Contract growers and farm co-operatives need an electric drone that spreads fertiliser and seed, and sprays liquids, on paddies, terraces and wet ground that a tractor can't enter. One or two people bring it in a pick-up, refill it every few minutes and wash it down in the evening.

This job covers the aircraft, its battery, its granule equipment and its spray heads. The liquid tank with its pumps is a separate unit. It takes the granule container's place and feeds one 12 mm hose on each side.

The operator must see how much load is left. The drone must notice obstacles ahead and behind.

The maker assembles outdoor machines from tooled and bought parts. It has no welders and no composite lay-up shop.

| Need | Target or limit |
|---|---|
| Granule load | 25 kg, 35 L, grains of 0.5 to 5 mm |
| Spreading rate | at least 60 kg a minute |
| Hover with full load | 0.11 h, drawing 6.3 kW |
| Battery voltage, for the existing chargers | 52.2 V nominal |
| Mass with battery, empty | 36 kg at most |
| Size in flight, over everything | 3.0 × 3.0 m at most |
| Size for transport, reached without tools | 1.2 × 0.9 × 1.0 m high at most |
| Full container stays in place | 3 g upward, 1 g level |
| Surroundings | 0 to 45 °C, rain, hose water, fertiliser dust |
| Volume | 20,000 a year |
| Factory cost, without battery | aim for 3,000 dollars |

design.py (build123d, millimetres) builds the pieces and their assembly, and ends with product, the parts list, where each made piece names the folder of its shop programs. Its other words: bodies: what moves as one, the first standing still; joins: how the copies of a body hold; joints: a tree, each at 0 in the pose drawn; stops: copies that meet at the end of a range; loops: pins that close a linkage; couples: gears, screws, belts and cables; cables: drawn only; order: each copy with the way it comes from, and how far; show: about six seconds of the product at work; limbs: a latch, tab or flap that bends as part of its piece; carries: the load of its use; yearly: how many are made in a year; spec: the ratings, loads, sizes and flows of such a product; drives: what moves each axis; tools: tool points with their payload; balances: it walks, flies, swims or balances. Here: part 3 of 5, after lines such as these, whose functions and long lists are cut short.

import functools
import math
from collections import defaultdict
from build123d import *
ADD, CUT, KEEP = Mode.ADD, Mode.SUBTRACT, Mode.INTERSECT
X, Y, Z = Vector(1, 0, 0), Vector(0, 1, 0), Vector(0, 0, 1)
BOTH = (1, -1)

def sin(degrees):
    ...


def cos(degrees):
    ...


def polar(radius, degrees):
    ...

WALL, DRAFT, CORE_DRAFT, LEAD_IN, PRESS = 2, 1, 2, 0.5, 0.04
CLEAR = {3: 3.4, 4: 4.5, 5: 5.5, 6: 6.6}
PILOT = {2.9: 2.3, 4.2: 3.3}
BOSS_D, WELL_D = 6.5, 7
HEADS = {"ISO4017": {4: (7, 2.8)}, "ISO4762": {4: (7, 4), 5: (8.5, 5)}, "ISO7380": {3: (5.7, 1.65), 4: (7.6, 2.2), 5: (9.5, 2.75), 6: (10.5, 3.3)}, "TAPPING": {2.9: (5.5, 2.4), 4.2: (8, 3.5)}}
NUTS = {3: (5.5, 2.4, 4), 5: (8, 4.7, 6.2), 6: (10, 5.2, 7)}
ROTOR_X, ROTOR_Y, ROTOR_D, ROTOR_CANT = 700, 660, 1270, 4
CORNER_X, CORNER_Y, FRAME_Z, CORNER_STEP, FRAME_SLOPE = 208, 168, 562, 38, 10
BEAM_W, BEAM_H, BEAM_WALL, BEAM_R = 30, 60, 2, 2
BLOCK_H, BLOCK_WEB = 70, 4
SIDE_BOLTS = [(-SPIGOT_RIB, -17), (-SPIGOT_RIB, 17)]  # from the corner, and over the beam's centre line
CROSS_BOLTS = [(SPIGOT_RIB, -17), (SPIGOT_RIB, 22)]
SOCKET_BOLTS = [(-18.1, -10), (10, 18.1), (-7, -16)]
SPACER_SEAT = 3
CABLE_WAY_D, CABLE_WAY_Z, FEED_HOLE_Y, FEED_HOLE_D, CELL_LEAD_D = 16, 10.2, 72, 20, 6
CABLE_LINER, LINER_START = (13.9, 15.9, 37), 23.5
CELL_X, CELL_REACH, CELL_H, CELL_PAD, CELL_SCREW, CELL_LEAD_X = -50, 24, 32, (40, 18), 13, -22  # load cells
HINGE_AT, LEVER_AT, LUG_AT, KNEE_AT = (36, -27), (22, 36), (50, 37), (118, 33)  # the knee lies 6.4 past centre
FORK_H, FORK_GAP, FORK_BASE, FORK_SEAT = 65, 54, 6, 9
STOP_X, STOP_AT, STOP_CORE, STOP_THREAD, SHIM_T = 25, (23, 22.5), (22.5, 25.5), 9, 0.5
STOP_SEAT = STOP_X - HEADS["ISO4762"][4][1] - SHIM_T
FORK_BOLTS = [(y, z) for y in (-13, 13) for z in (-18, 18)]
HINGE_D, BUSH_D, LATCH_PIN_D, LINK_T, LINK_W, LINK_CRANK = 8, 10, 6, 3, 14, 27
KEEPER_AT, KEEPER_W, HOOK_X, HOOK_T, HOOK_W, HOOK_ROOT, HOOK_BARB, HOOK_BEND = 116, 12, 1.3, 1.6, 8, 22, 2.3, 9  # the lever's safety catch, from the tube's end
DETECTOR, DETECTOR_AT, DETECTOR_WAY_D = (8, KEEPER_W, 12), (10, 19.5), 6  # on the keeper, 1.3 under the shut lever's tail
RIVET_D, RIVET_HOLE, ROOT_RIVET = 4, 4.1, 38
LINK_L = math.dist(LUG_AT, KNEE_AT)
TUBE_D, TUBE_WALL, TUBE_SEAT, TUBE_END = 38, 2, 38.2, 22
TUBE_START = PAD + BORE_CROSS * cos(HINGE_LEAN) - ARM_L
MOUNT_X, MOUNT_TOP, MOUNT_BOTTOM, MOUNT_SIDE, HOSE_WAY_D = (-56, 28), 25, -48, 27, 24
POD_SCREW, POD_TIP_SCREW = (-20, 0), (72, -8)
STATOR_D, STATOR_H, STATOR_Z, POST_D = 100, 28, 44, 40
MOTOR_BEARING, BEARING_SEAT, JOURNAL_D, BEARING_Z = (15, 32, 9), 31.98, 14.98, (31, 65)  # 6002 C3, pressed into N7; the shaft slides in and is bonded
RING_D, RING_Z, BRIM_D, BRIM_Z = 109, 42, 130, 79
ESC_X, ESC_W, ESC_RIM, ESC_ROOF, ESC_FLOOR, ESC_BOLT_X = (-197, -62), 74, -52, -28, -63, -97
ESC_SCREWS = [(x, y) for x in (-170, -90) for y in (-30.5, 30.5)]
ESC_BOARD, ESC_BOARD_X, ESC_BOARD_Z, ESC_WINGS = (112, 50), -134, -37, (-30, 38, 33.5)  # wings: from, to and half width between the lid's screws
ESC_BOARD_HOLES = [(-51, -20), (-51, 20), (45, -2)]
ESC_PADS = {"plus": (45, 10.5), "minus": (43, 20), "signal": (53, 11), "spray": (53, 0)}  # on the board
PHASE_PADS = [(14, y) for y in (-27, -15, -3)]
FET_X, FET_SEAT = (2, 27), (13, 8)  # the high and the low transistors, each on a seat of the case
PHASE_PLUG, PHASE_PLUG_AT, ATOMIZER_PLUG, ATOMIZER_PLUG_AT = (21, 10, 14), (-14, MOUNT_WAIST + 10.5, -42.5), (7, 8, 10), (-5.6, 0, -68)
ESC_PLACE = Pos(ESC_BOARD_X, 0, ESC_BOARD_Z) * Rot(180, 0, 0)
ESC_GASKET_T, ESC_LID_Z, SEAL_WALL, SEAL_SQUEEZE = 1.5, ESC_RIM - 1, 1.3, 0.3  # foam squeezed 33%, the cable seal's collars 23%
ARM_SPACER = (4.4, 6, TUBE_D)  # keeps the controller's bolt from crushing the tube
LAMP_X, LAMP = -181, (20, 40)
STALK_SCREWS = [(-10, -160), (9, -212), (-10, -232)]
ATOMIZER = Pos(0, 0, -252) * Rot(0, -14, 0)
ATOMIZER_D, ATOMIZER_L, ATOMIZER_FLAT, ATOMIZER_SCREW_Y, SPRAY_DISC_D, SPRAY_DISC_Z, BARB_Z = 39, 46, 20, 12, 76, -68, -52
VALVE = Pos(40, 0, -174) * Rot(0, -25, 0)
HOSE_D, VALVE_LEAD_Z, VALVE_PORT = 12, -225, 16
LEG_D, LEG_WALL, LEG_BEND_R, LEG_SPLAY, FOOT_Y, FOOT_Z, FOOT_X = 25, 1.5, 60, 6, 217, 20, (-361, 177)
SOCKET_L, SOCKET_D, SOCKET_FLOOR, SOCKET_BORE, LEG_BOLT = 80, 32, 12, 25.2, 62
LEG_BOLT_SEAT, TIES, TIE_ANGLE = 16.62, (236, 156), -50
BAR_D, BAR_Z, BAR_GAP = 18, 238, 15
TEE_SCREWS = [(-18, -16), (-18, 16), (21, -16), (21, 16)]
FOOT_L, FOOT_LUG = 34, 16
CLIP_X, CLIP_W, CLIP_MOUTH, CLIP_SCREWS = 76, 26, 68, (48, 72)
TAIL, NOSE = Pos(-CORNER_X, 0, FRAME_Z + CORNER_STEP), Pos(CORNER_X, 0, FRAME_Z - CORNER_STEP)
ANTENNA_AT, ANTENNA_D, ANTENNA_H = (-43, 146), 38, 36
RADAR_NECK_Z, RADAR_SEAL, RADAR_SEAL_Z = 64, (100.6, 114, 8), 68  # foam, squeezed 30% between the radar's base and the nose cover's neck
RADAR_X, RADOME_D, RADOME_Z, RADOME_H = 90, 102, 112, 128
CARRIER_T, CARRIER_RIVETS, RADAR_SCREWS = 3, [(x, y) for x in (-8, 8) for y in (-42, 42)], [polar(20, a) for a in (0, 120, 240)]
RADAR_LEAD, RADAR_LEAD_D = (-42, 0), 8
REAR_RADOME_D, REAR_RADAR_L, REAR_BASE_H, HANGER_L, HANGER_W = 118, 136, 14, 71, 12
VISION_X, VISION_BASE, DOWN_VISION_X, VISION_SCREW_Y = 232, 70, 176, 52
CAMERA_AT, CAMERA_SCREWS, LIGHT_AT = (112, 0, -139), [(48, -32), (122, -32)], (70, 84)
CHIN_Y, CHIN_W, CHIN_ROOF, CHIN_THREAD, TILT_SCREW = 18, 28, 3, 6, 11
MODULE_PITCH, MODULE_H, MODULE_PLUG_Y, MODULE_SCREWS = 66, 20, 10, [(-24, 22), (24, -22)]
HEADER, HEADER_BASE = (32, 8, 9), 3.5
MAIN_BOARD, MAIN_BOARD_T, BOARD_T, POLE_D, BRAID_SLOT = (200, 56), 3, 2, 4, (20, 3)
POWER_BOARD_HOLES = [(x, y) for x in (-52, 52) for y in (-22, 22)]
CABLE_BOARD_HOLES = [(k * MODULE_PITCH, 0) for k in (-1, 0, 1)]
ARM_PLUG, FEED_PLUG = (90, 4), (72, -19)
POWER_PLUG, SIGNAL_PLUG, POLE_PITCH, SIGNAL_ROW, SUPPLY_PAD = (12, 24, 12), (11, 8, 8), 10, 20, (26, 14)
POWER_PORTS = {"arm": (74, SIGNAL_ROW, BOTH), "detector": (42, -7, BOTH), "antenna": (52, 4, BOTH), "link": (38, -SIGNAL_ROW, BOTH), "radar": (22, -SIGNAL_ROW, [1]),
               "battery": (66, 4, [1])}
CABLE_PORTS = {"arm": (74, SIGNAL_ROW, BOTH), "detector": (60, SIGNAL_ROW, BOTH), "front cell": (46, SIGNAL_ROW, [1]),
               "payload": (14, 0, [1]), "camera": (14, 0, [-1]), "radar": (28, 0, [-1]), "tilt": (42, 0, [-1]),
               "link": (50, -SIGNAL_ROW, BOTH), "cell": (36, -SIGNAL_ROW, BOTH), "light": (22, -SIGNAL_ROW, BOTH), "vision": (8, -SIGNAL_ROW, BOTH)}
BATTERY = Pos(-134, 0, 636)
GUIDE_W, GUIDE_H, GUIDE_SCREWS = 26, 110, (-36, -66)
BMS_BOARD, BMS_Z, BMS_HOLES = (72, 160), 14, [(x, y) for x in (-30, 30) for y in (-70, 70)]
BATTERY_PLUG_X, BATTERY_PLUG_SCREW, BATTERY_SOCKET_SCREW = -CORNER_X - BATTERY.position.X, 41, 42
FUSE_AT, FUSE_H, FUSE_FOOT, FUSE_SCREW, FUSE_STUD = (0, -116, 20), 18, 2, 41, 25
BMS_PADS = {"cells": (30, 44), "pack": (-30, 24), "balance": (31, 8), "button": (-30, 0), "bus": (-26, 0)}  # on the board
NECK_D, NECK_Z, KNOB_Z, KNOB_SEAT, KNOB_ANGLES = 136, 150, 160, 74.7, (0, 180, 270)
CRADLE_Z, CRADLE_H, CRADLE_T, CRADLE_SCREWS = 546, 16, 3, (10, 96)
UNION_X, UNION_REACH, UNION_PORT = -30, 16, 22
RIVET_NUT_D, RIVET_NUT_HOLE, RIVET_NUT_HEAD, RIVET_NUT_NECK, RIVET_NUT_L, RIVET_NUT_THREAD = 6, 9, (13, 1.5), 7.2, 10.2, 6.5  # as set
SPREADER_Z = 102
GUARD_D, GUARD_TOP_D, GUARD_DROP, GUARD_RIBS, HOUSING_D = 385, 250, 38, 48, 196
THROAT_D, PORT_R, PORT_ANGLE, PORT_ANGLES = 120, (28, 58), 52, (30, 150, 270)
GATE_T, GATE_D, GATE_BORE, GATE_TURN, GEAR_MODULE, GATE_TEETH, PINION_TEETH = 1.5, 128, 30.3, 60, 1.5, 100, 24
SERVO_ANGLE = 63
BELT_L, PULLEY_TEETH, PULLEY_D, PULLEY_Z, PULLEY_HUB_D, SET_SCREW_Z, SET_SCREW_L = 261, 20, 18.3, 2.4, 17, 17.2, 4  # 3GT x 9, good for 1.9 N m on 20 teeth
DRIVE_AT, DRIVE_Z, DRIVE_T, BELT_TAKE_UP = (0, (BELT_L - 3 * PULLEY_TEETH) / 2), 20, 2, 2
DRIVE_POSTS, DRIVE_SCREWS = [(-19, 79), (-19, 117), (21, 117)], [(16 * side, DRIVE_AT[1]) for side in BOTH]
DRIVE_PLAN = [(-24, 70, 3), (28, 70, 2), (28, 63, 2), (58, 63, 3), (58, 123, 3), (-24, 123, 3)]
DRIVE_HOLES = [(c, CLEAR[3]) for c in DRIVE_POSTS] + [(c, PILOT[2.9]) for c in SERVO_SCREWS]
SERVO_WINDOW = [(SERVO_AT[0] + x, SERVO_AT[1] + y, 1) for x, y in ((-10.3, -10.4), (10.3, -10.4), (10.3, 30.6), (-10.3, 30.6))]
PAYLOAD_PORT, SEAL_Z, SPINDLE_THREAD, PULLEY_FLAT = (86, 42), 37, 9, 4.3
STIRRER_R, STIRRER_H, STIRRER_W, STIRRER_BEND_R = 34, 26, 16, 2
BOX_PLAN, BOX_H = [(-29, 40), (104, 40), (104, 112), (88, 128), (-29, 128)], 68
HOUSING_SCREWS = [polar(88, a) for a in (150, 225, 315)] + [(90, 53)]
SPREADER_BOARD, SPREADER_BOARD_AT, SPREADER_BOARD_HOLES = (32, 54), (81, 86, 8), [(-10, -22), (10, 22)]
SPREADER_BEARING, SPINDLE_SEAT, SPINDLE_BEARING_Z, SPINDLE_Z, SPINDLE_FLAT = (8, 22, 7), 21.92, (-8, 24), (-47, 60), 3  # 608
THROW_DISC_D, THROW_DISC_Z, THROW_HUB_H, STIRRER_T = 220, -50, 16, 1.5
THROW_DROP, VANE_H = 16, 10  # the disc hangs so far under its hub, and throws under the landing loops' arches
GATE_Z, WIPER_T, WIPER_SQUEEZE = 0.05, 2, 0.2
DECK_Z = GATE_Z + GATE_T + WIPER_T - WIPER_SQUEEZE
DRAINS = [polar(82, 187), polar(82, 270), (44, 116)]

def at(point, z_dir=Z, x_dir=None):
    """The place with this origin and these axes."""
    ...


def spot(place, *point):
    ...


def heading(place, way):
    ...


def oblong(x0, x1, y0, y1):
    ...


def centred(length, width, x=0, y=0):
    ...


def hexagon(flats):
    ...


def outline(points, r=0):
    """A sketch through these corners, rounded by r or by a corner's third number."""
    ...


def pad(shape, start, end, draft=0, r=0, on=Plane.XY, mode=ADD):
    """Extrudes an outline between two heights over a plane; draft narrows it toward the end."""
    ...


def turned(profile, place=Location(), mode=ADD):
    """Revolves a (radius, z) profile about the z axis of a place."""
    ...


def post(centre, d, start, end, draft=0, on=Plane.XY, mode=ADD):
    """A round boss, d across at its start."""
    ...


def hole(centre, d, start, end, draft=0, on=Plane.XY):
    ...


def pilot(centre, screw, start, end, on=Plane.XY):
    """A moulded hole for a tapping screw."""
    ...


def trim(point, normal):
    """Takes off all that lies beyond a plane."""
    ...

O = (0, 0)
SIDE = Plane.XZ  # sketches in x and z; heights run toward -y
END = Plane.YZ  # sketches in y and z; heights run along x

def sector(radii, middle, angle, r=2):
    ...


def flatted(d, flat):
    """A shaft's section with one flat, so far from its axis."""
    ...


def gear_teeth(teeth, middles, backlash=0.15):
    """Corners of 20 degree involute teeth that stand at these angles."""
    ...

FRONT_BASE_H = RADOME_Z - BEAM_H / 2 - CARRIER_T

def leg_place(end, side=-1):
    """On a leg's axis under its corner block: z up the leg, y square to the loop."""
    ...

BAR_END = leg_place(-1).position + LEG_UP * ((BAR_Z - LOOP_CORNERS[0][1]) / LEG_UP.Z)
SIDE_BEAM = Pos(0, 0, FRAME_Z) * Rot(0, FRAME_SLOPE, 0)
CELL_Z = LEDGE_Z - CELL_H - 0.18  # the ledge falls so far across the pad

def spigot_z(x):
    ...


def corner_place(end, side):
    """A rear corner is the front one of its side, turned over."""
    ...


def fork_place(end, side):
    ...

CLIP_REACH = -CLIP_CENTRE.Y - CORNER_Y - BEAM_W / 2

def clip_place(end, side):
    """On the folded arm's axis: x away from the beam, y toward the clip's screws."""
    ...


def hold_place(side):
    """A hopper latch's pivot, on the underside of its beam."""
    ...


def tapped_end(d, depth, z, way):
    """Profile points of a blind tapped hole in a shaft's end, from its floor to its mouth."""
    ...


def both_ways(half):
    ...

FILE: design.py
# ---------------------------------------------------------------- spreader

def make_spreader_housing(cast=False):
    r, throat, collar, ledge = HOUSING_D / 2, THROAT_D / 2, NECK_D / 2 + 0.5, NECK_Z - SPREADER_Z
    deck, seat, bore = DECK_Z, SPINDLE_BEARING_Z[1], SPINDLE_SEAT / 2 - 0.3 * cast
    with BuildPart() as housing:
        pad(BOX_PLAN, 0, BOX_H, DRAFT, 6)
        turned([(0, 0), (r, 0), (r - 0.4, 16, 6), (collar + 3.5, ledge), (collar + 3.2, 66), (0, 66)])
        pad(Face(outline(BOX_PLAN, 6).outer_wire().offset_2d(-2.5)), 0, BOX_H - 2.5, DRAFT, mode=CUT)
        turned([(0, 0), (r - 2.5, 0), (r - 2.9, 15, 4), (collar + 2.3, ledge - 2.5), (0, ledge - 2.5)], mode=CUT)
        turned([(0, deck), (throat + 2.2, deck), (throat + 2.9, ledge - 2.6), (collar + 2.6, ledge - 2.6), (collar + 2.9, 65.8), (0, 65.8)])
        for angle in KNOB_ANGLES:
            on = Plane(Rot(0, 0, angle))
            pad(oblong(collar + 2, KNOB_SEAT + 0.25, -6, 6), 43.5, 64, DRAFT, on=on)
            pad(oblong(collar + 1.9, collar + 4.3, -4, 4), 41, 52, DRAFT, on=on, mode=CUT)
        turned([(0, 42), (13.5, 42), (14, 36), (25.6, 22, 4), (26, deck + 2.5), (throat, deck + 2.5), (throat + 0.6, ledge), (collar, ledge), (collar + 0.3, BOX_H + 1), (0, BOX_H + 1)], mode=CUT)
        pad([(-14.5, deck), (14.5, deck), (14.2, 20), (0, 30), (-14.2, 20)], -20, -throat - 1.5, on=SIDE)  # belt tunnel in one spoke
        pad([(-12.2, 0), (12.2, 0), (11.9, 18.8), (0, 27.2), (-11.9, 18.8)], -23, -throat - 4, on=SIDE, mode=CUT)
        pad(oblong(-12.2, 12.2, 0, 30), 0, 18.5, DRAFT, mode=CUT)
        turned([(0, 0), (23.6, 0), (23.2, 21), (13.6, 32.5), (13.4, seat), (bore, seat), (bore - 0.1 * cast, seat + 7), (9.5, seat + 7), (9.4, seat + 8), (5, seat + 8), (5, SEAL_Z), (9, SEAL_Z), (9, 43), (0, 43)], mode=CUT)
        for angle in PORT_ANGLES:
            pad(sector(PORT_R, angle, PORT_ANGLE), deck, deck + 2.5, mode=CUT)
        for centre, top in zip(HOUSING_SCREWS, (23, 23, 23, BOX_H - 1)):
            post(centre, 5.6, 0, top, -0.5)
            hole(centre, PILOT[2.9], 0, 16)
        for x, y in HOUSING_SCREWS[:3]:
            add(post((x, y), 6, 23, 40, -0.5, mode=Mode.PRIVATE) & turned([(0, 15), (r - 1.2, 15), (collar + 2, ledge), (0, ledge)], mode=Mode.PRIVATE))
        if not cast:
            for angle in KNOB_ANGLES:
                hole((0, KNOB_Z - SPREADER_Z), 6, collar - 1, collar + 11, on=Plane(Rot(0, 0, angle) * END.location))
            hole(PAYLOAD_PORT, 12.5, BOX_PLAN[1][0] + 1, BOX_PLAN[1][0] - 5, on=END)
    return housing.part


def make_spreader_guard(cast=False):
    r, top, low, bore = GUARD_D / 2, GUARD_TOP_D / 2, SPINDLE_BEARING_Z[0], SPINDLE_SEAT / 2 - 0.3 * cast
    with BuildPart() as guard:
        turned([(0, 0), (top, 0), (r - 8, 3 - GUARD_DROP), (r - 0.2, 2 - GUARD_DROP), (r, -GUARD_DROP - 2), (0, -GUARD_DROP - 2)])
        rib = pad([(top + 1, -1.5), (top + 1, -0.3), (top + 5, -0.3), (r - 8, 5.6 - GUARD_DROP), (r - 4, 1.5 - GUARD_DROP), (r - 8, 1.5 - GUARD_DROP)], -0.7, 0.7, on=SIDE, mode=Mode.PRIVATE)
        with PolarLocations(0, GUARD_RIBS, 3):
            add(rib)
        pad(BOX_PLAN, 0, -25, -DRAFT, 6)
        turned([(0, -2.4), (top - 0.2, -2.4), (r - 8.5, 1 - GUARD_DROP), (r - 2.2, -GUARD_DROP), (r - 2, -GUARD_DROP - 2), (0, -GUARD_DROP - 2)], mode=CUT)
        pad(Face(outline(BOX_PLAN, 6).outer_wire().offset_2d(-WALL)), -2.4, -30, -DRAFT, mode=CUT)
        turned([(4.6, low - 3), (13.6, low - 3), (13.8, -1), (GATE_BORE / 2 - 0.15, -1), (GATE_BORE / 2 - 0.15, 1.5), (GATE_BORE / 2 - 0.6, 2), (4.6, 2)])
        turned([(0, low - 4), (4.6, low - 4), (4.6, low - 1), (9.5, low - 1), (9.5, low), (bore - 0.1 * cast, low), (bore, 1.5), (11.5, 2), (0, 2)], mode=CUT)
        for angle in PORT_ANGLES:
            pad(sector((PORT_R[0] - 1, PORT_R[1] + 1), angle, PORT_ANGLE + 2), 0, -3, mode=CUT)
        board = [((SPREADER_BOARD_AT[0] + x, SPREADER_BOARD_AT[1] + y), SPREADER_BOARD_AT[2]) for x, y in SPREADER_BOARD_HOLES]
        for centre, height in [(c, DRIVE_Z) for c in DRIVE_POSTS] + board:
            post(centre, BOSS_D, 0, height, 0.6)
            pilot(centre, 2.9, height, max(height - 10, -0.5))
        for centre in HOUSING_SCREWS:
            hole(centre, CLEAR[3], 0, -3)
        throat = THROAT_D / 2
        turned([(throat, -2), (throat + 2.2, -2), (throat + 1.8, -GUARD_DROP), (throat + 0.4, -GUARD_DROP)])  # leads the granules down to the disc
        for centre in DRAINS:
            hole(centre, 4, 0, -3)
    return guard.part


def make_gate_wiper():
    """Lies on the gate all round its ports, and closes the belt tunnel and the hub from below."""
    with BuildPart() as wiper:  # polyester felt
        post(O, THROAT_D + 6, 0, WIPER_T)
        hole(O, GATE_BORE + 1, 0, WIPER_T)
        for angle in PORT_ANGLES:
            pad(sector(PORT_R, angle, PORT_ANGLE), 0, WIPER_T, mode=CUT)
    return wiper.part


def gate_outline():
    """A disc with a sector of teeth, which the servo's pinion turns."""
    step = 360 / GATE_TEETH
    teeth = gear_teeth(GATE_TEETH, [SERVO_ANGLE + k * step for k in range(-19, 3)])
    return teeth + [polar(GATE_D / 2, SERVO_ANGLE + a) for a in range(15, 286, 5)]


def make_gate():
    with BuildPart() as gate:  # drawn shut
        pad(gate_outline(), 0, GATE_T)
        hole(O, GATE_BORE, 0, GATE_T)
        for angle in PORT_ANGLES:
            pad(sector(PORT_R, angle - GATE_TURN, PORT_ANGLE), 0, GATE_T, mode=CUT)
    return gate.part


def servo_spline(d):
    """The standard servo's spline of 25 teeth."""
    return [polar(d / 2 - 0.3 * (k % 2), 360 * k / 50) for k in range(50)]


def make_gate_pinion():
    with BuildPart() as pinion:
        pad(gear_teeth(PINION_TEETH, [(k + 0.5) * 360 / PINION_TEETH for k in range(PINION_TEETH)]), 0.3, 3.3)
        post(O, 11.5, 3, 12.5, DRAFT)
        hole(O, 6.4, 0, 6.6, DRAFT)
        hole(O, CLEAR[3], 6, 10)
        pad(servo_spline(5.9 - PRESS), 9.1, 13, mode=CUT)
    return pinion.part


def make_drive_plate():
    with BuildPart() as plate:
        pad(DRIVE_PLAN, 0, DRIVE_T)
        pad(SERVO_WINDOW, 0, DRIVE_T, mode=CUT)
        for centre, d in DRIVE_HOLES:
            hole(centre, d, 0, DRIVE_T)
        with BuildSketch():  # the motor slides in these to tighten the belt
            for centre, d in [(DRIVE_AT, 12)] + [(c, CLEAR[4]) for c in DRIVE_SCREWS]:
                with Locations(centre):
                    SlotCenterToCenter(BELT_TAKE_UP, d, rotation=90)
        extrude(amount=DRIVE_T, mode=CUT)
    return plate.part


def spindle_profile():
    low, top = SPINDLE_Z
    under, over = SPINDLE_BEARING_Z[0] + SPREADER_BEARING[2], SPINDLE_BEARING_Z[1] - 0.3  # end float
    return [(3.5, low), (4, low + 0.5), (4, under), (5, under), (5, over), (4, over), (4, top - 0.5), (3.5, top)]


SPINDLE_FLATS = [(SPINDLE_Z[0], THROW_DISC_Z + THROW_HUB_H), (SPINDLE_Z[1] - STIRRER_T + 0.1, SPINDLE_Z[1])]


def make_spindle():
    with BuildPart() as spindle:
        turned(tapped_end(3, SPINDLE_THREAD, SPINDLE_Z[0], 1) + spindle_profile() + tapped_end(3, SPINDLE_THREAD, SPINDLE_Z[1], -1)[::-1])
        for span in SPINDLE_FLATS:
            pad(oblong(SPINDLE_FLAT, 6, -5, 5), *span, mode=CUT)
        pad(oblong(PULLEY_FLAT, 6, -5, 5), 4, SPINDLE_BEARING_Z[1], mode=CUT)
    return spindle.part


def make_stirrer():
    """A strip with both ends turned up."""
    t, r = STIRRER_T, STIRRER_BEND_R
    with BuildPart() as stirrer:
        half = [(STIRRER_R, 0, r + t), (STIRRER_R, STIRRER_H), (STIRRER_R - t, STIRRER_H), (STIRRER_R - t, t, r)]
        pad(both_ways(half), -STIRRER_W / 2, STIRRER_W / 2, on=SIDE)
        pad(flatted(8.1, SPINDLE_FLAT + 0.05), 0, t, mode=CUT)
    return stirrer.part


def make_throw_disc():
    r, face = THROW_DISC_D / 2, 2.5 - THROW_DROP
    with BuildPart() as disc:
        turned([(1.7, 0), (4.4, 0), (4.7, -THROW_DROP), (r, -THROW_DROP), (r - 0.1, face), (7.6, face), (7, THROW_HUB_H), (1.7, THROW_HUB_H)])
        vane = pad(oblong(6, r - 1, -1.1, 1.1), face - 0.5, face + VANE_H, DRAFT, mode=Mode.PRIVATE)
        with PolarLocations(0, 6):
            add(vane)
        pad(flatted(8.3, SPINDLE_FLAT + 0.15), THROW_HUB_H, SPINDLE_Z[0] - THROW_DISC_Z, 0.55, mode=CUT)
    return disc.part


# ---------------------------------------------------------------- boards, all

def board_ports(end):
    """The sockets on the cable board (nose) or the power board (tail): name, side and place in the board's plane."""
    ports = {"motor": (*ARM_PLUG, BOTH), "feed": (*FEED_PLUG, BOTH), **(CABLE_PORTS if end > 0 else POWER_PORTS)}
    return {(name, side): (x * side * end, y) for name, (x, y, sides) in ports.items() for side in sides}


def board_poles(end):
    """Where the plus and the minus pin of each power socket stand: plus is always at the keyed end."""
    steps = {"motor": (0, POLE_PITCH / 2), "feed": (-POLE_PITCH / 2, 0)}
    return {(name, side): [(x + steps[name][0] * k, y + steps[name][1] * k) for k in BOTH] for (name, side), (x, y) in board_ports(end).items() if name in steps}


def board_thickness(size):
    return MAIN_BOARD_T if size == MAIN_BOARD else BOARD_T


def board_outline(size):
    if size != ESC_BOARD:
        return centred(*size)
    a, b, (x0, x1, wing) = size[0] / 2, size[1] / 2, ESC_WINGS
    half = [(a, b), (x1 + 1, b), (x1, b + 1), (x1, wing), (x0, wing), (x0, b + 1), (x0 - 1, b), (-a, b)]
    return half + [(x, -y) for x, y in half[::-1]]


def bare_board(size, holes, poles=(), braids=(), turn=0):
    with BuildPart() as board:
        with BuildSketch():
            Polygon(*board_outline(size), align=None)
            for centre, d in [(centre, 3.2) for centre in holes] + [(centre, POLE_D) for centre in poles]:
                with Locations(centre):
                    Circle(d / 2, mode=CUT)
            for centre in braids:
                with Locations(centre):
                    SlotOverall(*BRAID_SLOT, rotation=turn, mode=CUT)
        extrude(amount=board_thickness(size))
    return board.part


def make_controller_board():
    return bare_board(ESC_BOARD, ESC_BOARD_HOLES, [ESC_PADS["plus"], ESC_PADS["minus"], *PHASE_PADS])


def make_power_board():
    return bare_board(MAIN_BOARD, POWER_BOARD_HOLES, sum(board_poles(-1).values(), []), [(SUPPLY_PAD[0] * k, SUPPLY_PAD[1]) for k in BOTH])


def make_cable_board():
    return bare_board(MAIN_BOARD, CABLE_BOARD_HOLES, sum(board_poles(1).values(), []))


def make_battery_board():
    return bare_board(BMS_BOARD, BMS_HOLES, braids=[(x, y * k) for x, y in (BMS_PADS["cells"], BMS_PADS["pack"]) for k in BOTH], turn=90)


def make_spreader_board():
    return bare_board(SPREADER_BOARD, SPREADER_BOARD_HOLES)


# ---------------------------------------------------------------- bought parts

def make_screw(standard, d, length):
    head_d, head_h = HEADS[standard][d]
    tip = (0.1 * d, 0.8 * d) if standard == "TAPPING" else (0.38 * d, 0.12 * d)
    crown = [(head_d / 2, head_h - 0.3), (head_d / 2 - 0.3, head_h)] if standard == "ISO4762" else [(head_d / 2, 0.3 * head_h), (0.42 * head_d, 0.7 * head_h), (0.28 * head_d, head_h)]
    with BuildPart() as screw:
        turned([(0, -length), (tip[0], -length), (d / 2, tip[1] - length), (d / 2, 0), (0, 0)])
        if standard == "ISO4017":
            pad(hexagon(head_d), 0, head_h)
        else:
            turned([(0, 0), (head_d / 2, 0), *crown, (0, head_h)])
            pad(hexagon(0.62 * d), head_h, 0.4 * head_h, mode=CUT)
    return screw.part


def make_set_screw():
    with BuildPart() as screw:
        turned([(0, -SET_SCREW_L), (1.15, -SET_SCREW_L), (1.5, 0.35 - SET_SCREW_L), (1.5, 0), (0, 0)])
        pad(hexagon(1.5), 0, -1.5, mode=CUT)
    return screw.part


def make_lock_nut(d):
    flats, height, collar = NUTS[d]
    with BuildPart() as nut:
        pad(hexagon(flats), 0, height)
        post(O, flats - 0.5, height, collar, 20)
        hole(O, d, 0, collar)
    return nut.part


def make_ring(bore, outside, height):
    """A washer, spacer, seal or bearing ring."""
    with BuildPart() as ring:
        turned(oblong(bore / 2, outside / 2, 0, height))
    return ring.part


def make_disc_spring(bore, outside, t, free):
    with BuildPart() as spring:  # drawn unloaded
        turned([(outside / 2, 0), (outside / 2, t), (bore / 2, free), (bore / 2, free - t)])
    return spring.part


def make_threaded_insert():
    with BuildPart() as insert:
        turned(oblong(2.5, 3, -6, 0))
    return insert.part


def make_pin(d, length, wall=0):
    """A grooved pin or, with a wall, a slotted spring pin; both as they sit in their holes."""
    with BuildPart() as pin:
        post(O, d, 0, length)
        chamfer(pin.edges().filter_by(GeomType.CIRCLE), 0.5)
        if wall:
            hole(O, d - 2 * wall, 0, length)
            pad(oblong(0, d, -0.35, 0.35), 0, length, mode=CUT)
    return pin.part


def make_shoulder_screw(d, length, thread, thread_l, head_d, head_h):
    with BuildPart() as screw:
        turned([(0, -length - thread_l), (thread / 2 - 0.6, -length - thread_l), (thread / 2, 0.6 - length - thread_l), (thread / 2, -length), (d / 2 - 0.02, -length),
                (d / 2 - 0.02, 0), (head_d / 2, 0), (head_d / 2, head_h - 0.5), (head_d / 2 - 0.5, head_h), (0, head_h)])
        pad([polar(0.3 * d, 60 * k) for k in range(6)], head_h, 0.5, mode=CUT)
    return screw.part


def make_hinge_bush():
    with BuildPart() as bush:
        turned([(HINGE_D / 2 + 0.02, -8.5), (BUSH_D / 2 - 0.2, -8.5), ((BUSH_D + PRESS) / 2, -7.9), ((BUSH_D + PRESS) / 2, 0), (7.5, 0), (7.5, 1), (HINGE_D / 2 + 0.02, 1)])
    return bush.part


def make_blind_rivet(grip):
    with BuildPart() as rivet:  # drawn set, with its mandrel in it
        turned([(0, 1.3), (2, 1.3), (RIVET_D, 0.5), (RIVET_D, 0), (RIVET_D / 2, 0), (RIVET_D / 2, -grip), (2.7, -grip), (2.7, -grip - 1.2), (1.8, -grip - 2.4), (0, -grip - 2.4)])
    return rivet.part


def make_rivet_nut():
    (head, t), r, neck, bore = RIVET_NUT_HEAD, RIVET_NUT_HOLE / 2, RIVET_NUT_NECK / 2, RIVET_NUT_D / 2
    fold, start = -BEAM_WALL - 1.6, RIVET_NUT_THREAD - RIVET_NUT_L
    with BuildPart() as nut:  # drawn set; its knurl isn't drawn
        turned([(neck, t), (head / 2, t), (head / 2, 0), (r, 0), (r, -BEAM_WALL), (6, -BEAM_WALL), (6, fold), (r, fold), (r, -RIVET_NUT_L), (bore, -RIVET_NUT_L), (bore, start), (neck, start)])
    return nut.part


def make_arm_tube(hand):
    """Drilled in one jig: the rivet holes at its root set the rotor's cant."""
    root = Rot(90 - (90 + ROTOR_CANT) * hand, 0, 0) * Pos(TUBE_START, 0, 0)  # y toward the lever
    with BuildPart() as tube:
        turned(oblong(TUBE_D / 2 - TUBE_WALL, TUBE_D / 2, TUBE_START, TUBE_END), END.location)
        hole(O, HOSE_WAY_D, -TUBE_D, 0)
        hole(POD_SCREW, 5.2, -TUBE_D, TUBE_D, on=SIDE)
        hole((ESC_BOLT_X, 0), ARM_SPACER[1] + 0.1, -TUBE_D, TUBE_D)
        hole((ROOT_RIVET, 0), RIVET_HOLE, -TUBE_D, TUBE_D, on=Plane(root))
        hole((KEEPER_AT, 0), RIVET_HOLE, 0, TUBE_D, on=Plane(root * SIDE.location))
        for side in BOTH:  # for the detector's lead, in a front or a rear arm; the keeper covers the other
            hole((KEEPER_AT, DETECTOR_AT[0] * side), DETECTOR_WAY_D, 0, -TUBE_D, on=Plane(root * SIDE.location))
    return tube.part


def make_stator():
    with BuildPart() as stator:  # 36 wound teeth
        turned(oblong(POST_D / 2, 24, STATOR_Z, STATOR_Z + STATOR_H))
        turned(oblong(36, 47, STATOR_Z - 2.5, STATOR_Z + STATOR_H + 2.5))
        with BuildSketch(Plane.XY.offset(STATOR_Z)):
            with PolarLocations(STATOR_D / 2 - 2.1, 36):
                Rectangle(4, 6.4)
            with PolarLocations(30, 6, 30):
                Rectangle(14, 4)
        extrude(amount=STATOR_H)
    return stator.part


def make_magnet_ring():
    with BuildPart() as ring:  # 42 magnets in a steel yoke
        turned(oblong(RING_D / 2 - 2, RING_D / 2, RING_Z, BRIM_Z))
        with BuildSketch(Plane.XY.offset(STATOR_Z)):
            with PolarLocations(STATOR_D / 2 + 1.7, 42):
                Rectangle(2.4, 6)
        extrude(amount=STATOR_H)
    return ring.part


def make_atomizer_motor():
    with BuildPart() as motor:
        turned([(0, 0), (22, 0), (22, -3), (ATOMIZER_D / 2, -3), (ATOMIZER_D / 2, -ATOMIZER_L), (0, -ATOMIZER_L)])
        hole(O, 5.1, -ATOMIZER_L, -20)
        for side in BOTH:
            trim((0, ATOMIZER_FLAT * side, 0), Y * side)
            hole((0, ATOMIZER_SCREW_Y * side), 3, -ATOMIZER_L, 7 - ATOMIZER_L)
    return motor.part


def make_atomizer_shaft():
    with BuildPart() as shaft:
        post(O, 5, -20.1, SPRAY_DISC_Z + 9)
        pad(flatted(5, 2), SPRAY_DISC_Z + 9, SPRAY_DISC_Z - 1)
        hole(O, 3, SPRAY_DISC_Z - 1, SPRAY_DISC_Z + 6)
    return shaft.part


def make_valve():
    x, z = STALK_SCREWS[1]
    with BuildPart() as valve:
        turned([(0, -VALVE_PORT), (8, -VALVE_PORT), (8, -8), (9, -8), (9, 8), (8, 8), (8, VALVE_PORT), (0, VALVE_PORT)], VALVE)
        turned([(0, -233), (11, -233, 3), (11, -190), (5, -176), (0, -176)], Pos(32.5, 0, 0))
        pad(oblong(x - 5, 30, z - 8, z + 8), -1.5, 1.5, r=3, on=SIDE)
        hole((x, z), CLEAR[3], -2, 2, on=SIDE)
        hole(O, 5.5, -VALVE_PORT, VALVE_PORT, on=Plane(VALVE))
    return valve.part

def make_hose_union():
    with BuildPart() as union:  # joins the hoses of one side; the spray tank's hose plugs into the branch, which shuts by itself
        turned([(0, -UNION_PORT), (8, -UNION_PORT), (8, -10), (7, -10), (7, 10), (8, 10), (8, UNION_PORT), (0, UNION_PORT)], Pos(0, -UNION_REACH, -9) * END.location)
        post((0, -UNION_REACH), 11, -1, -18)
        pad(oblong(-8, 8, -UNION_REACH - 4, 6), 0, -3, r=2)
        hole(O, CLEAR[4], 0, -3)
        hole((-UNION_REACH, -9), 6, -UNION_PORT, UNION_PORT, on=END)
    return union.part


def make_load_cell():
    """Bolted down at its root; the pad stands out along +y."""
    with BuildPart() as cell:
        pad(centred(38, 22), 0, 8, r=3)
        pad(oblong(-8, 8, -11, CELL_REACH + 9), 2, 22, r=3)
        post((0, CELL_REACH), 8, 22, 28)
        pad(centred(*CELL_PAD, 0, CELL_REACH), 28, CELL_H, r=4)
        for side in BOTH:
            hole((CELL_SCREW * side, 0), CLEAR[4], 0, 8)
    return cell.part


def make_radar():
    with BuildPart() as radar:  # a phased array on its scanning motor
        post(O, 56, 0, 28)
        pad(centred(16, 78), 28, 112, r=3)
        for centre in [O, *RADAR_SCREWS]:
            hole(centre, 4, 0, 9)
    return radar.part


def make_front_radar():
    with BuildPart() as radar:  # a longer array on a taller foot
        post(O, 56, 0, FRONT_BASE_H)
        pad(centred(16, 78), FRONT_BASE_H, FRONT_BASE_H + 110, r=3)
        for centre in [O, *RADAR_SCREWS]:
            hole(centre, 4, 0, 9)
    return radar.part


def make_antenna():
    with BuildPart() as antenna:
        turned([(0, -10), (6, -10), (6, 0), (ANTENNA_D / 2 + 3, 0), (ANTENNA_D / 2 + 3, 2), (ANTENNA_D / 2 + 0.5, 4), (ANTENNA_D / 2 - 1, ANTENNA_H, 3), (0, ANTENNA_H)])
    return antenna.part


def make_panel_nut():
    with BuildPart() as nut:
        pad(hexagon(17), 0, 4)
        hole(O, 12, 0, 4)
    return nut.part


def make_standoff():
    with BuildPart() as standoff:
        pad([polar(3.17, 60 * k) for k in range(6)], 0, MODULE_H)
        post(O, 3, 0, -6)
        hole(O, 3, MODULE_H, MODULE_H - 8)
    return standoff.part


def make_panel_part(height):
    """A push button or socket with an M12 bush."""
    with BuildPart() as part:
        turned([(0, -12), (6, -12), (6, 0), (8, 0), (8, 1.5), (6.5, 1.5), (6.5, height), (0, height)])
    return part.part


def make_grommet(hole_d, bore):
    """For a wall of 2."""
    r = hole_d / 2
    with BuildPart() as grommet:
        turned([(bore / 2, -2), (r + 1.5, -2, 1), (r + 1.5, 0), (r, 0), (r, WALL), (r + 1, WALL), (r - 0.5, WALL + 2), (bore / 2, WALL + 2)])
    return grommet.part


def make_work_light():
    with BuildPart() as light:
        post(O, 12, 0, -9)
        pad(centred(36, 40), 0, 26, 6, 6)
    return light.part


def make_stereo_camera(depth):
    """Two lenses that look along -z, on a bar."""
    with BuildPart() as camera:
        pad(centred(18, VISION_BASE + 22), 0, 18, r=3)
        for side in BOTH:
            post((0, VISION_BASE / 2 * side), 16, 0, -depth)
    return camera.part


def make_down_vision():
    with BuildPart() as camera:
        add(make_stereo_camera(4))
        pad(centred(10, 2 * VISION_SCREW_Y + 10), 7, 9, r=3)
        for side in BOTH:
            hole((0, VISION_SCREW_Y * side), CLEAR[3], 7, 9)
    return camera.part


def make_front_vision():
    with BuildPart() as camera:
        add(make_stereo_camera(10))
        pad(oblong(-VISION_SCREW_Y - 5, VISION_SCREW_Y + 5, 1, 11), -12, -8.5, r=3, on=END)
        for side in BOTH:
            hole((VISION_SCREW_Y * side, 6), CLEAR[3], -12, -8, on=END)
    return camera.part


def make_tilt_servo():
    with BuildPart() as servo:
        post(O, 30, 0, 22)
        hole(O, 8.1, 0, 8)
        for side in BOTH:
            hole((TILT_SCREW * side, 0), 3, 0, 6)
    return servo.part


def make_tilt_output():
    with BuildPart() as output:
        post(O, 8, 7.9, -5)
        pad(flatted(8, 3), -5, -14)
    return output.part


def make_pilot_camera():
    with BuildPart() as camera:  # looks along +x
        turned([(0, -6), (19, -6, 3), (19, -42, 3), (0, -42)])
        post((0, -24), 22, 0, 21, on=END)
        hole(O, 8.02, -6, -14.5)
        hole((0, -10), 3, 3, 19, on=END)
    return camera.part


def make_module():
    with BuildPart() as module:
        pad(centred(62, 54), 0, 3, r=4)
        pad([(-17, 25), (29, 25), (29, -15), (17, -15), (17, -25), (-29, -25), (-29, 15), (-17, 15)], 3, MODULE_H - 4, r=2)
        post(O, 7, MODULE_H - 4, MODULE_H)
        port = Plane(Pos(0, MODULE_PLUG_Y, MODULE_H) * Rot(180, 0, 0))  # takes the cable board's header; its contacts float
        pad(keyed(HEADER, -0.3), 4, HEADER[2] + 0.5, on=port, mode=CUT)
        pad(centred(HEADER[0] - 0.4, HEADER[1] - 0.4), 4, 4 + LEAD_IN, 45, on=port, mode=CUT)
        hole(O, 3, MODULE_H, MODULE_H - 8)
        for centre in MODULE_SCREWS:
            hole(centre, CLEAR[3], 0, 3)
    return module.part


def keyed(size, play=0):
    a, b = size[0] / 2 - 1 - play, size[1] / 2 - 1 - play
    return [(-a, -b), (a, -b), (a, b - 2), (a - 2, b), (-a, b)]


def make_socket(size):
    with BuildPart() as socket:
        pad(centred(*size[:2]), 0, size[2], r=1)
        pad(keyed(size), size[2], 2, mode=CUT)
    return socket.part


def make_plug(size):
    """A plug, drawn seated."""
    with BuildPart() as plug:
        pad(keyed(size), 2, size[2])
        pad(centred(*size[:2]), size[2], 2 * size[2], r=1)
    return plug.part


def make_module_header():
    with BuildPart() as header:
        pad(centred(*HEADER[:2]), 0, HEADER_BASE, r=1)
        pad(keyed(HEADER), HEADER_BASE, HEADER[2])
    return header.part


def make_battery_socket():
    with BuildPart() as socket:
        pad(centred(24, 2 * BATTERY_SOCKET_SCREW + 12), 0, 5, r=3)
        pad(centred(22, 68), 5, 15, r=2)
        for k in range(-4, 5):
            pad(centred(14, 2, 0, 7 * k), 15, 26)
        for side in BOTH:
            hole((0, BATTERY_SOCKET_SCREW * side), CLEAR[4], 0, 5)
    return socket.part


def make_battery_plug():
    with BuildPart() as plug:
        pad(centred(24, 70), 15, 31, r=2)
        pad(centred(12, 2 * BATTERY_PLUG_SCREW + 10), 24, 26, r=3)
        for k in range(-4, 5):
            pad(centred(14.4, 2.1, 0, 7 * k), 15, 27, mode=CUT)
        for side in BOTH:
            hole((0, BATTERY_PLUG_SCREW * side), CLEAR[3], 24, 26)
    return plug.part


def make_block(size):
    """A pouch cell, radio antenna, detector or pad."""
    with BuildPart() as block:
        pad(centred(*size[:2]), 0, size[2], r=2)
    return block.part


def make_knob():
    with BuildPart() as knob:
        turned([(0, -12), (2, -12), (2.5, -11.4), (2.5, 0), (5, 0), (5, 7.5), (0, 7.5)])
        pad([polar(10 - 0.6 * (k % 2), 10 * k) for k in range(36)], 7.5, 11.5)
    return knob.part


def make_pack_fuse():
    with BuildPart() as fuse:  # hangs under z = 0
        pad(centred(2 * FUSE_SCREW + 10, 12), 0, -FUSE_FOOT, r=3)
        pad(centred(70, 24), 0, -FUSE_H, r=3)
        for side in BOTH:
            hole((FUSE_SCREW * side, 0), CLEAR[3], 0, -FUSE_FOOT)
    return fuse.part


def make_spreader_motor():
    with BuildPart() as motor:
        turned([(0, 0), (21, 0), (21, 42, 2), (0, 42)])
        hole(O, 8.1, 0, 10)
        for x, _ in DRIVE_SCREWS:
            hole((x, 0), 4, 0, 8)
    return motor.part


def make_spreader_motor_shaft():
    with BuildPart() as shaft:
        post(O, 8, 9.9, -3)
        pad(flatted(8, 3), -2, -18, on=Plane(Rot(0, 0, 90)))
    return shaft.part


def make_pulley(bore):
    r, hub = PULLEY_D / 2, PULLEY_HUB_D / 2
    with BuildPart() as pulley:
        turned([(0, 0), (11.5, 0), (11.5, 1), (r, 1), (r, 11.3), (11.5, 11.3), (11.5, 12.3), (hub, 12.3), (hub, 17.2), (0, 17.2)], Pos(0, 0, PULLEY_Z))
        hole(O, bore + 0.02, 0, DRIVE_Z)
        hole((0, SET_SCREW_Z), 3, 0, hub, on=END)
    return pulley.part


def make_belt():
    with BuildPart() as belt:  # belt and pulleys are drawn without their teeth
        with BuildSketch(Plane.XY.offset(PULLEY_Z + 1.6)):
            SlotCenterPoint((0, DRIVE_AT[1] / 2), O, PULLEY_D + 2.4)
            SlotCenterPoint((0, DRIVE_AT[1] / 2), O, PULLEY_D, mode=CUT)
        extrude(amount=9)
    return belt.part


def make_gate_servo():
    with BuildPart() as servo:  # standard 40 x 20 servo
        pad(oblong(-30.3, 10.1, -10, 10), -26.7, 10, r=1)
        pad(oblong(-37.35, 17.15, -10, 10), 0, 2.5, r=1.6)
        post(O, 13, 10, 11.6)
        hole(O, 6.1, 11.6, 9.6)
        for x in (-34.85, 14.65):
            for y in (-5, 5):
                hole((x, y), CLEAR[3], 0, 2.5)
    return servo.part


def make_gate_servo_output():
    with BuildPart() as output:
        pad(servo_spline(5.9), 9.6, 15.4, on=Plane(Rot(0, 0, -90 - SERVO_ANGLE)))
        hole(O, 3, 15.4, 10.6)
    return output.part


def make_cable_tie():
    with BuildPart() as tie:
        with BuildSketch():
            for grow, mode in ((1, ADD), (0, CUT)):
                Circle(LEG_D / 2 + grow, mode=mode)
                with Locations((LEG_D / 2 + 2.3, 0)):
                    Circle(2.9 + grow, mode=mode)
            with Locations((-LEG_D / 2 - 2.5, 0)):
                Rectangle(4.4, 5)
        extrude(amount=3.6)
    return tie.part


# ---------------------------------------------------------------- places, in the order of assembly

PLACES, BODIES, JOINS, JOINTS, LOOPS, STOPS, DRIVES, FASTENERS = defaultdict(list), defaultdict(list), [], [], [], [], [], {}
SCREW_NAMES = {"ISO4017": "Hexagon bolt M", "ISO4026": "Set screw M", "ISO4762": "Cap screw M", "ISO7380": "Button screw M", "TAPPING": "Tapping screw "}
ARMS = {"front right": (1, -1, 53), "front left": (1, 1, -2), "rear left": (-1, 1, 2), "rear right": (-1, -1, 17)}  # end, side, bearing of the blades
BOARD_FACE = {1: NOSE * at((BEAM_W / 2 + MODULE_H, 0, 0), X, Y), -1: TAIL * at((-BEAM_W / 2 - MODULE_H, 0, 0), -X, -Y)}
REAR_RADAR = at((BAR_END.X, REAR_RADAR_L / 2, BAR_Z - HANGER_L), -Y, Z)
CHIN = NOSE * at((CAMERA_AT[0], -CHIN_Y, CAMERA_AT[2]), -Y, X)


def xyz(v):
    return [round(c, 5) for c in Vector(v)]


class Bench:
    """A sub-assembly: places copies in its own coordinates and keeps their order."""

    def __init__(self, name, place=Location(), body="frame"):
        self.name, self.place, self.body, self.steps = name, place, body, []

    def copy(self, piece, place, body=None):
        PLACES[piece].append(self.place * place)
        BODIES[body or self.body].append(name := f"{piece}-{len(PLACES[piece])}")
        return name

    def put(self, piece, place=Location(), way=None, travel=40, body=None, partner=None, **joins):
        """One copy, which comes along its own z unless way says otherwise; partner is the moving half of a bought unit."""
        names = [self.copy(piece, place, body)] + ([self.copy(partner[0], place, partner[1])] if partner else [])
        self.steps.append({"put": names, "from": xyz(heading(self.place, heading(place, Z) if way is None else way)), "travel": travel})
        JOINS.extend([names[0], other, kind] for kind, other in joins.items())
        return names if partner else names[0]

    def screws(self, standard, d, length, seats, way=Z, on=Location(), body=None, lock_nut=False):
        """A machine screw that gets no lock nut is bought with a locking patch (DIN 267-28)."""
        piece = f"{SCREW_NAMES[standard]}{d}x{length}"
        size = f"{d}x{length}" if standard == "TAPPING" else f"M{d}x{length}" + " with locking patch" * (not lock_nut)
        FASTENERS[piece] = {"bought": f"{standard} {size}", "finish": "stainless steel"}
        names = [self.copy(piece, on * at(seat, way), body) for seat in seats]
        self.steps.append({"put": names, "from": xyz(heading(self.place * on, way)), "travel": length + 2})
        return names

    def nuts(self, d, seats, way, on=Location()):
        FASTENERS[piece := f"Lock nut M{d}"] = {"bought": f"ISO10511 M{d}", "finish": "stainless steel"}
        self.steps.append({"put": [self.copy(piece, on * at(seat, way)) for seat in seats], "from": xyz(heading(self.place * on, way)), "travel": 12})

    def rivets(self, piece, seats, *through):
        for seat in seats:
            rivet = self.put(piece, seat, travel=12)
            JOINS.extend([rivet, other, "stake"] for other in through)

    def fit(self, other, way, travel):
        self.steps += [{"group": other.name, "steps": other.steps}, {"put": ["@" + other.name], "from": xyz(heading(self.place, way)), "travel": travel}]


def hinge(name, on, place, way=Z, **more):
    JOINTS.append({"name": name, "type": "hinge", "on": on, "moves": name, "at": xyz(place.position), "axis": xyz(heading(place, way)), **more})


def level(centres, z):
    return [(x, y, z) for x, y in centres]


def tip_place(end, side):
    """Each motor leans about its arm toward the aircraft's side, which helps it yaw."""
    return Pos(ROTOR_X * end, ROTOR_Y * side, FRAME_Z - CORNER_STEP * end) * Rot(0, 0, math.degrees(math.atan2(side, end))) * Rot(-ROTOR_CANT * end * side, 0, 0)


def build_frame_end(bench, end):
    """The spigots are bedded in epoxy, which fills their draft, and then bolted."""
    shell = NOSE if end > 0 else TAIL * Rot(0, 0, 180)
    beam, blocks = bench.put("Front beam" if end > 0 else "Rear beam", shell), {}
    for side in BOTH:
        bench.put("Beam grommet", shell * Pos(0, FEED_HOLE_Y * side, -BEAM_H / 2), -Z, 10, press=beam)  # grommets snap in by their groove
    for side in BOTH:
        corner = corner_place(end, side)
        lined = Bench(f"corner {end:+} {side:+}", corner)
        blocks[side] = lined.put("Corner left" if side > 0 else "Corner right", glue=beam)
        for way in (-X, -Y * side):
            lined.put("Cable liner", at(way * LINER_START + Z * CABLE_WAY_Z, way), travel=45, glue=blocks[side])
        bench.fit(lined, Y * side, 45)
        bench.screws("ISO7380", 5, 40, [(-BEAM_W / 2, -y * side, z) for y, z in CROSS_BOLTS], -X, corner, lock_nut=True)
        bench.nuts(5, [(BEAM_W / 2, -y * side, z) for y, z in CROSS_BOLTS], X, corner)
    return blocks


def build_frame(line):
    front, along = Bench("front frame"), heading(SIDE_BEAM, X)
    ends = [build_frame_end(line, -1), build_frame_end(front, 1)]
    for side in BOTH:
        beam = line.put("Side beam", Pos(0, CORNER_Y * side) * SIDE_BEAM, along, 50)
        JOINS.extend([beam, blocks[side], "glue"] for blocks in ends)
    line.fit(front, along, 50)
    for name, (end, side, _) in ARMS.items():
        corner, fork, clip = corner_place(end, side), fork_place(end, side), clip_place(end, side)
        line.screws("ISO7380", 5, 40, [(x, BEAM_W / 2 * side, spigot_z(x) + z) for x, z in SIDE_BOLTS], Y * side, corner, lock_nut=True)
        line.nuts(5, [(x, -BEAM_W / 2 * side, spigot_z(x) + z) for x, z in SIDE_BOLTS], -Y * side, corner)
        line.put("Hinge fork", fork, heading(fork, X))
        line.screws("ISO4762", 5, 16, [(FORK_SEAT, y, z) for y, z in FORK_BOLTS], X, fork)
        seats = [Vector(STOP_SEAT, STOP_AT[0], STOP_AT[1] * k) for k in BOTH]
        for seat in seats:  # shimmed to 1.2 kN in the shut link, 2.3 kN over centre; the sleeve's stop faces are masked from the coat
            line.put("Stop shim", fork * at(seat, X), travel=30)
        stop, _ = line.screws("ISO4762", 4, 8, [seat + X * SHIM_T for seat in seats], X, fork)
        STOPS.append({"joint": name + " arm", "at": 0, "between": [stop, f"Sleeve {'left' if side > 0 else 'right'}-{1 + (end < 0)}"]})
        line.put("Arm clip", clip, Y * side)
        line.screws("TAPPING", 4.2, 9.5, [(3.6 - CLIP_REACH, y, 0) for y in CLIP_SCREWS], X, clip)


def union_place(side):
    return Pos(0, CORNER_Y * side) * SIDE_BEAM * Pos(UNION_X, 6 * side, -BEAM_H / 2) * Rot(0, 0, 90 + 90 * side)


def build_seats(line):
    for side in BOTH:
        guide = at((BATTERY.position.X, (CORNER_Y - BEAM_W / 2) * side, BATTERY.position.Z), -Y * side, X * side)
        line.put("Battery guide", guide)
        line.screws("TAPPING", 4.2, 9.5, [(0, y, 2.5) for y in GUIDE_SCREWS], on=guide)
        line.steps[-1]["travel"] = 50
        cradle = Pos(0, (CORNER_Y - BEAM_W / 2) * side, CRADLE_Z) * Rot(90 + 90 * side, 0, 0)
        line.put("Hopper cradle", cradle, -Y * side)
        line.screws("TAPPING", 4.2, 9.5, [(x, CRADLE_T, 0) for x in CRADLE_SCREWS], Y, cradle)
        line.put("Lead grommet", Pos(0, CORNER_Y * side) * SIDE_BEAM * at((CELL_LEAD_X, 0, BEAM_H / 2), -Z), heading(SIDE_BEAM, Z), 10, press=f"Side beam-{BOTH.index(side) + 1}")  # snaps in
        seat = Pos(CELL_X, CORNER_Y * side, CELL_Z)
        line.put("Cell seat", seat)
        line.put("Load cell", seat * Rot(0, 0, 90 + 90 * side))
        line.screws("TAPPING", 4.2, 25, [(CELL_SCREW * k, 0, 8) for k in BOTH], on=seat)
        line.put("Hose union", union_place(side), -Z)
        line.screws("TAPPING", 4.2, 9.5, [(0, 0, -3)], -Z, union_place(side))
        line.rivets("Rivet nut", [hold_place(side)], f"Side beam-{BOTH.index(side) + 1}")
    deck = BEAM_H / 2 + CARRIER_T
    radar = Bench("front radar", NOSE * Pos(RADAR_X, 0, deck))
    base = radar.put("Front radar base")
    radar.put("Radar seal", Pos(0, 0, RADAR_SEAL_Z - deck), -Z, 50, glue=base)
    carrier = radar.put("Radar carrier", Pos(-RADAR_X, 0, -CARRIER_T), -Z)
    radar.put("Radar grommet", Pos(*RADAR_LEAD), -Z, 10, press=base)  # snaps in
    radar.put("Front radar", Pos(0, 0, WALL), travel=90)
    radar.screws("ISO7380", 4, 12, level(RADAR_SCREWS, -CARRIER_T), -Z)
    radar.put("Front radome", Pos(0, 0, FRONT_BASE_H - 3), travel=130, glue=base)
    line.fit(radar, Z, 30)
    line.rivets("Carrier rivet", [NOSE * Pos(x, y, deck) for x, y in CARRIER_RIVETS], carrier, "Front beam-1")
    line.put("Load cell", NOSE * Pos(0, 0, deck) * Rot(0, 0, 90))
    line.screws("TAPPING", 4.2, 19, [(0, CELL_SCREW * side, deck + 8) for side in BOTH], on=NOSE)
    line.put("Battery socket", TAIL * Pos(0, 0, BEAM_H / 2))
    line.screws("TAPPING", 4.2, 13, [(0, BATTERY_SOCKET_SCREW * side, BEAM_H / 2 + 5) for side in BOTH], on=TAIL)


def loop_place(side):
    return at((0, FOOT_Y * side, FOOT_Z), (0, -cos(LEG_SPLAY), -side * sin(LEG_SPLAY)), X)


def tie_place(down):
    return leg_place(-1, 1) * Pos(0, 0, -down) * Rot(0, 0, TIE_ANGLE)


def socket_bolts(end, side, z):
    return [((CORNER_X + x) * end, (CORNER_Y - y) * side, FRAME_Z - CORNER_STEP * end + z) for x, y in SOCKET_BOLTS]


def build_gear(line):
    loops = {}
    for side in BOTH:
        gear, plane = Bench(f"landing gear {side:+}"), loop_place(side)
        loops[side] = gear.put("Landing loop", plane)
        for down in TIES if side > 0 else ():
            gear.put("Cable tie", tie_place(down), travel=down, tie=loops[side])
        for end, x in zip((-1, 1), FOOT_X):
            leg = leg_place(end, side)
            socket = gear.put(f"{'Front' if end > 0 else 'Rear'} socket {'left' if side > 0 else 'right'}", leg, travel=SOCKET_L)
            gear.screws("ISO7380", 5, 40, [(0, LEG_BOLT_SEAT * side, -LEG_BOLT)], Y * side, leg, lock_nut=True)
            gear.nuts(5, [(0, -LEG_BOLT_SEAT * side, -LEG_BOLT)], -Y * side, leg)
            for seat in socket_bolts(end, side, -BLOCK_H / 2 - SPACER_SEAT):
                gear.put("Leg spacer", Pos(seat), glue=socket)
            halves = [plane * Pos(x, 0, 0) * Rot(turn, 0, 0) for turn in (0, 180)]
            for half in halves:
                gear.put("Foot half", half, clamp=loops[side])
            for half in halves:
                gear.screws("TAPPING", 2.9, 13, [(0, FOOT_LUG, 3.3)], on=half)
        line.fit(gear, -Z, 40)
        for end in BOTH:
            line.screws("ISO4762", 5, 50, socket_bolts(end, side, BLOCK_WEB / 2))
    radar = Bench("rear radar", REAR_RADAR)
    base = radar.put("Rear radar base")
    radar.put("Radar grommet", Pos(*RADAR_LEAD), -Z, 10, press=base)  # snaps in
    radar.put("Rear radar", Pos(0, 0, WALL))
    hangers = [Rot(180, 0, 0), Pos(0, 0, REAR_RADAR_L)]
    radar.put("Radar hanger", hangers[0])
    radar.screws("ISO7380", 4, 12, level([O, RADAR_SCREWS[0]], -3), -Z)
    radar.screws("ISO7380", 4, 10, level(RADAR_SCREWS[1:], 0), -Z)
    radar.put("Rear radome", Pos(0, 0, REAR_BASE_H - 3), travel=130, glue=base)
    radar.put("Radar hanger", hangers[1])
    radar.screws("TAPPING", 4.2, 13, [(0, 0, 3)], on=hangers[1])
    bar = radar.put("Crossbar", REAR_RADAR.inverse() * Pos(BAR_END.X, 0, BAR_Z), Z, 280)
    radar.screws("TAPPING", 2.9, 9.5, [spot(hanger, HANGER_L + 13.97, 0, HANGER_W / 2) for hanger in hangers], X)
    line.fit(radar, -X, 80)
    for side in BOTH:
        up = heading(leg_place(-1, side), Z)
        tee = at((BAR_END.X, -BAR_END.Y * side, BAR_Z), (-Y * side).cross(up), -Y * side)
        for piece, way in (("Tee clamp", Z), ("Tee cap", -Z)):
            JOINS.append([line.put(piece, tee, heading(tee, way), clamp=loops[side]), bar, "clamp"])
        line.screws("TAPPING", 2.9, 13, level(TEE_SCREWS, -3.4), -Z, tee)


def build_electronics(line):
    for end in BOTH:
        face = BOARD_FACE[end]
        board = Bench(f"board {end:+}", face)
        bare = board.put("Cable board" if end > 0 else "Power board")
        seats = [("Power" if name in ("motor", "feed") else "Signal", Pos(*centre, MAIN_BOARD_T) * Rot(0, 0, 90 * (name == "feed"))) for (name, _), centre in board_ports(end).items()]
        for kind, seat in seats:
            board.put(kind + " socket", seat, solder=bare)
        if end > 0:
            for piece, (x, _) in zip(("Spray module", "Flight module", "Radio module"), CABLE_BOARD_HOLES):
                board.put("Module header", Pos(x, MODULE_PLUG_Y) * Rot(180, 0, 0), solder=bare)
                line.put(piece, face * Pos(x, 0, -MODULE_H))
                line.screws("TAPPING", 2.9, 9.5, level(MODULE_SCREWS, 3 - MODULE_H), on=face * Pos(x, 0))
        else:
            for centre in POWER_BOARD_HOLES:
                line.put("Standoff", face * Pos(*centre, -MODULE_H))
        line.fit(board, X * end, 30)
        line.screws("ISO7380", 3, 8, level(CABLE_BOARD_HOLES if end > 0 else POWER_BOARD_HOLES, MAIN_BOARD_T), on=face)
        for kind, seat in seats:
            line.put(kind + " plug", face * seat, travel=15, press=f"{kind} socket-{len(PLACES[kind + ' plug']) + 1}")  # held by sprung contacts and a latch


def build_motor(name, tip, turn):
    arm, rotor = name + " arm", name + " rotor"
    motor = Bench(name + " motor", tip, arm)
    base = motor.put("Motor base")
    inner = [motor.put("Motor bearing outer", Pos(0, 0, z), way, partner=("Motor bearing inner", rotor), press=base)[1] for z, way in zip(BEARING_Z, (-Z, Z))]
    stator = motor.put("Stator", press=base)  # stator and magnet ring sit on knurled seats
    bell = Bench(name + " bell", tip * turn, rotor)
    cap = bell.put("Motor bell")
    shaft = bell.put("Motor shaft", way=-Z, press=cap)
    ring = bell.put("Magnet ring", way=-Z, press=cap)
    motor.fit(bell, Z, 60)
    JOINS.extend([race, shaft, "glue"] for race in inner)  # retaining compound, which cures under the preload
    motor.put("Shaft shim", Pos(0, 0, BEARING_Z[0]), -Z, body=rotor)  # chosen so that the washer just takes up the bearings' play
    motor.put("Shaft washer", Pos(0, 0, BEARING_Z[0] - 1.6), -Z, body=rotor)
    motor.screws("ISO7380", 6, 12, [(0, 0, BEARING_Z[0] - 1.6)], -Z, body=rotor)
    DRIVES.append({"joint": rotor, "by": [stator, ring], "rated": 10, "peak": 14.5, "speed": 3080 * 6})  # 0.162 N m/A at 59 rpm/V: 62 A, 90 A peak
    # a rotor lifts 142 N at 1,800 rpm with 7.1 N m, and 240 N at 2,340 rpm with 12 N m
    return motor


def build_controller(name, tip):
    esc = Bench(name + " controller", tip, name + " arm")
    case = esc.put("Controller case")
    for x in FET_X:
        esc.put("Thermal pad", Pos(ESC_BOARD_X + x - 2, -PHASE_PADS[1][1], ESC_BOARD_Z), -Z, glue=case)
    esc.put("Controller board", ESC_PLACE)
    esc.screws("TAPPING", 2.9, 6.5, level(ESC_BOARD_HOLES, BOARD_T), on=ESC_PLACE)
    esc.put("Cable seal", Pos(ESC_X[1], 0, 0) * END.location, travel=30, press=case)
    esc.put("Controller gasket", Pos(0, 0, ESC_RIM - ESC_GASKET_T), -Z, glue=case)
    lid = esc.put("Controller lid", way=-Z)
    esc.screws("TAPPING", 2.9, 9.5, level(ESC_SCREWS, ESC_LID_Z - WALL), -Z)
    esc.put("Red lens" if name.startswith("front") else "Green lens", Pos(LAMP_X, 0, ESC_FLOOR), -Z, glue=lid)
    return esc


def build_stalk(name, tip):
    arm, spinner = name + " arm", name + " atomizer"
    head = Bench(name + " spray head", tip * ATOMIZER, arm)
    unit = head.put("Atomizer motor", partner=("Atomizer shaft", spinner))
    head.put("Feed piece", way=-Z)
    head.screws("ISO7380", 3, 8, [(0, ATOMIZER_SCREW_Y * side, -ATOMIZER_L - WALL) for side in BOTH], -Z)
    head.put("Spray disc", Pos(0, 0, SPRAY_DISC_Z), -Z, body=spinner)
    head.screws("ISO7380", 3, 8, [(0, 0, SPRAY_DISC_Z - 3)], -Z, body=spinner)
    stalk = Bench(name + " stalk", tip, arm)
    socket = stalk.put("Atomizer socket", Pos(ATOMIZER_PLUG_AT), -Y, glue=stalk.put("Stalk left"))
    stalk.fit(head, -Y, 60)
    stalk.put("Spray valve", way=-Y)
    stalk.put("Stalk right", way=-Y)
    stalk.screws("TAPPING", 2.9, 13, [(x, -4, z) for x, z in STALK_SCREWS], -Y)
    stalk.put("Atomizer plug", Pos(ATOMIZER_PLUG_AT), press=socket)
    hinge(spinner, arm, tip * ATOMIZER * Pos(0, 0, -35))
    DRIVES.append({"joint": spinner, "by": unit, "rated": 0.06, "peak": 0.15, "speed": 12000 * 6})
    return stalk


def knee_turn(fold):
    """How far the latch's knee bends from its shut place, past centre, when the arm is folded so far."""
    pivot, knee, lug, pin = (Vector(point) for point in (LEVER_AT, KNEE_AT, LUG_AT, HINGE_AT))
    lever, span = (knee - pivot).length, (pin + (lug - pin).rotate(Axis.Z, -fold) - pivot).length
    return round(math.degrees(math.acos((lever ** 2 + LINK_L ** 2 - span ** 2) / (2 * lever * LINK_L))) + (pivot - knee).get_angle(lug - knee), 2)


def blade_twist(name):
    """The angle from an arm to its blades."""
    end, side, bearing = ARMS[name]
    return bearing - math.degrees(math.atan2(side, end))
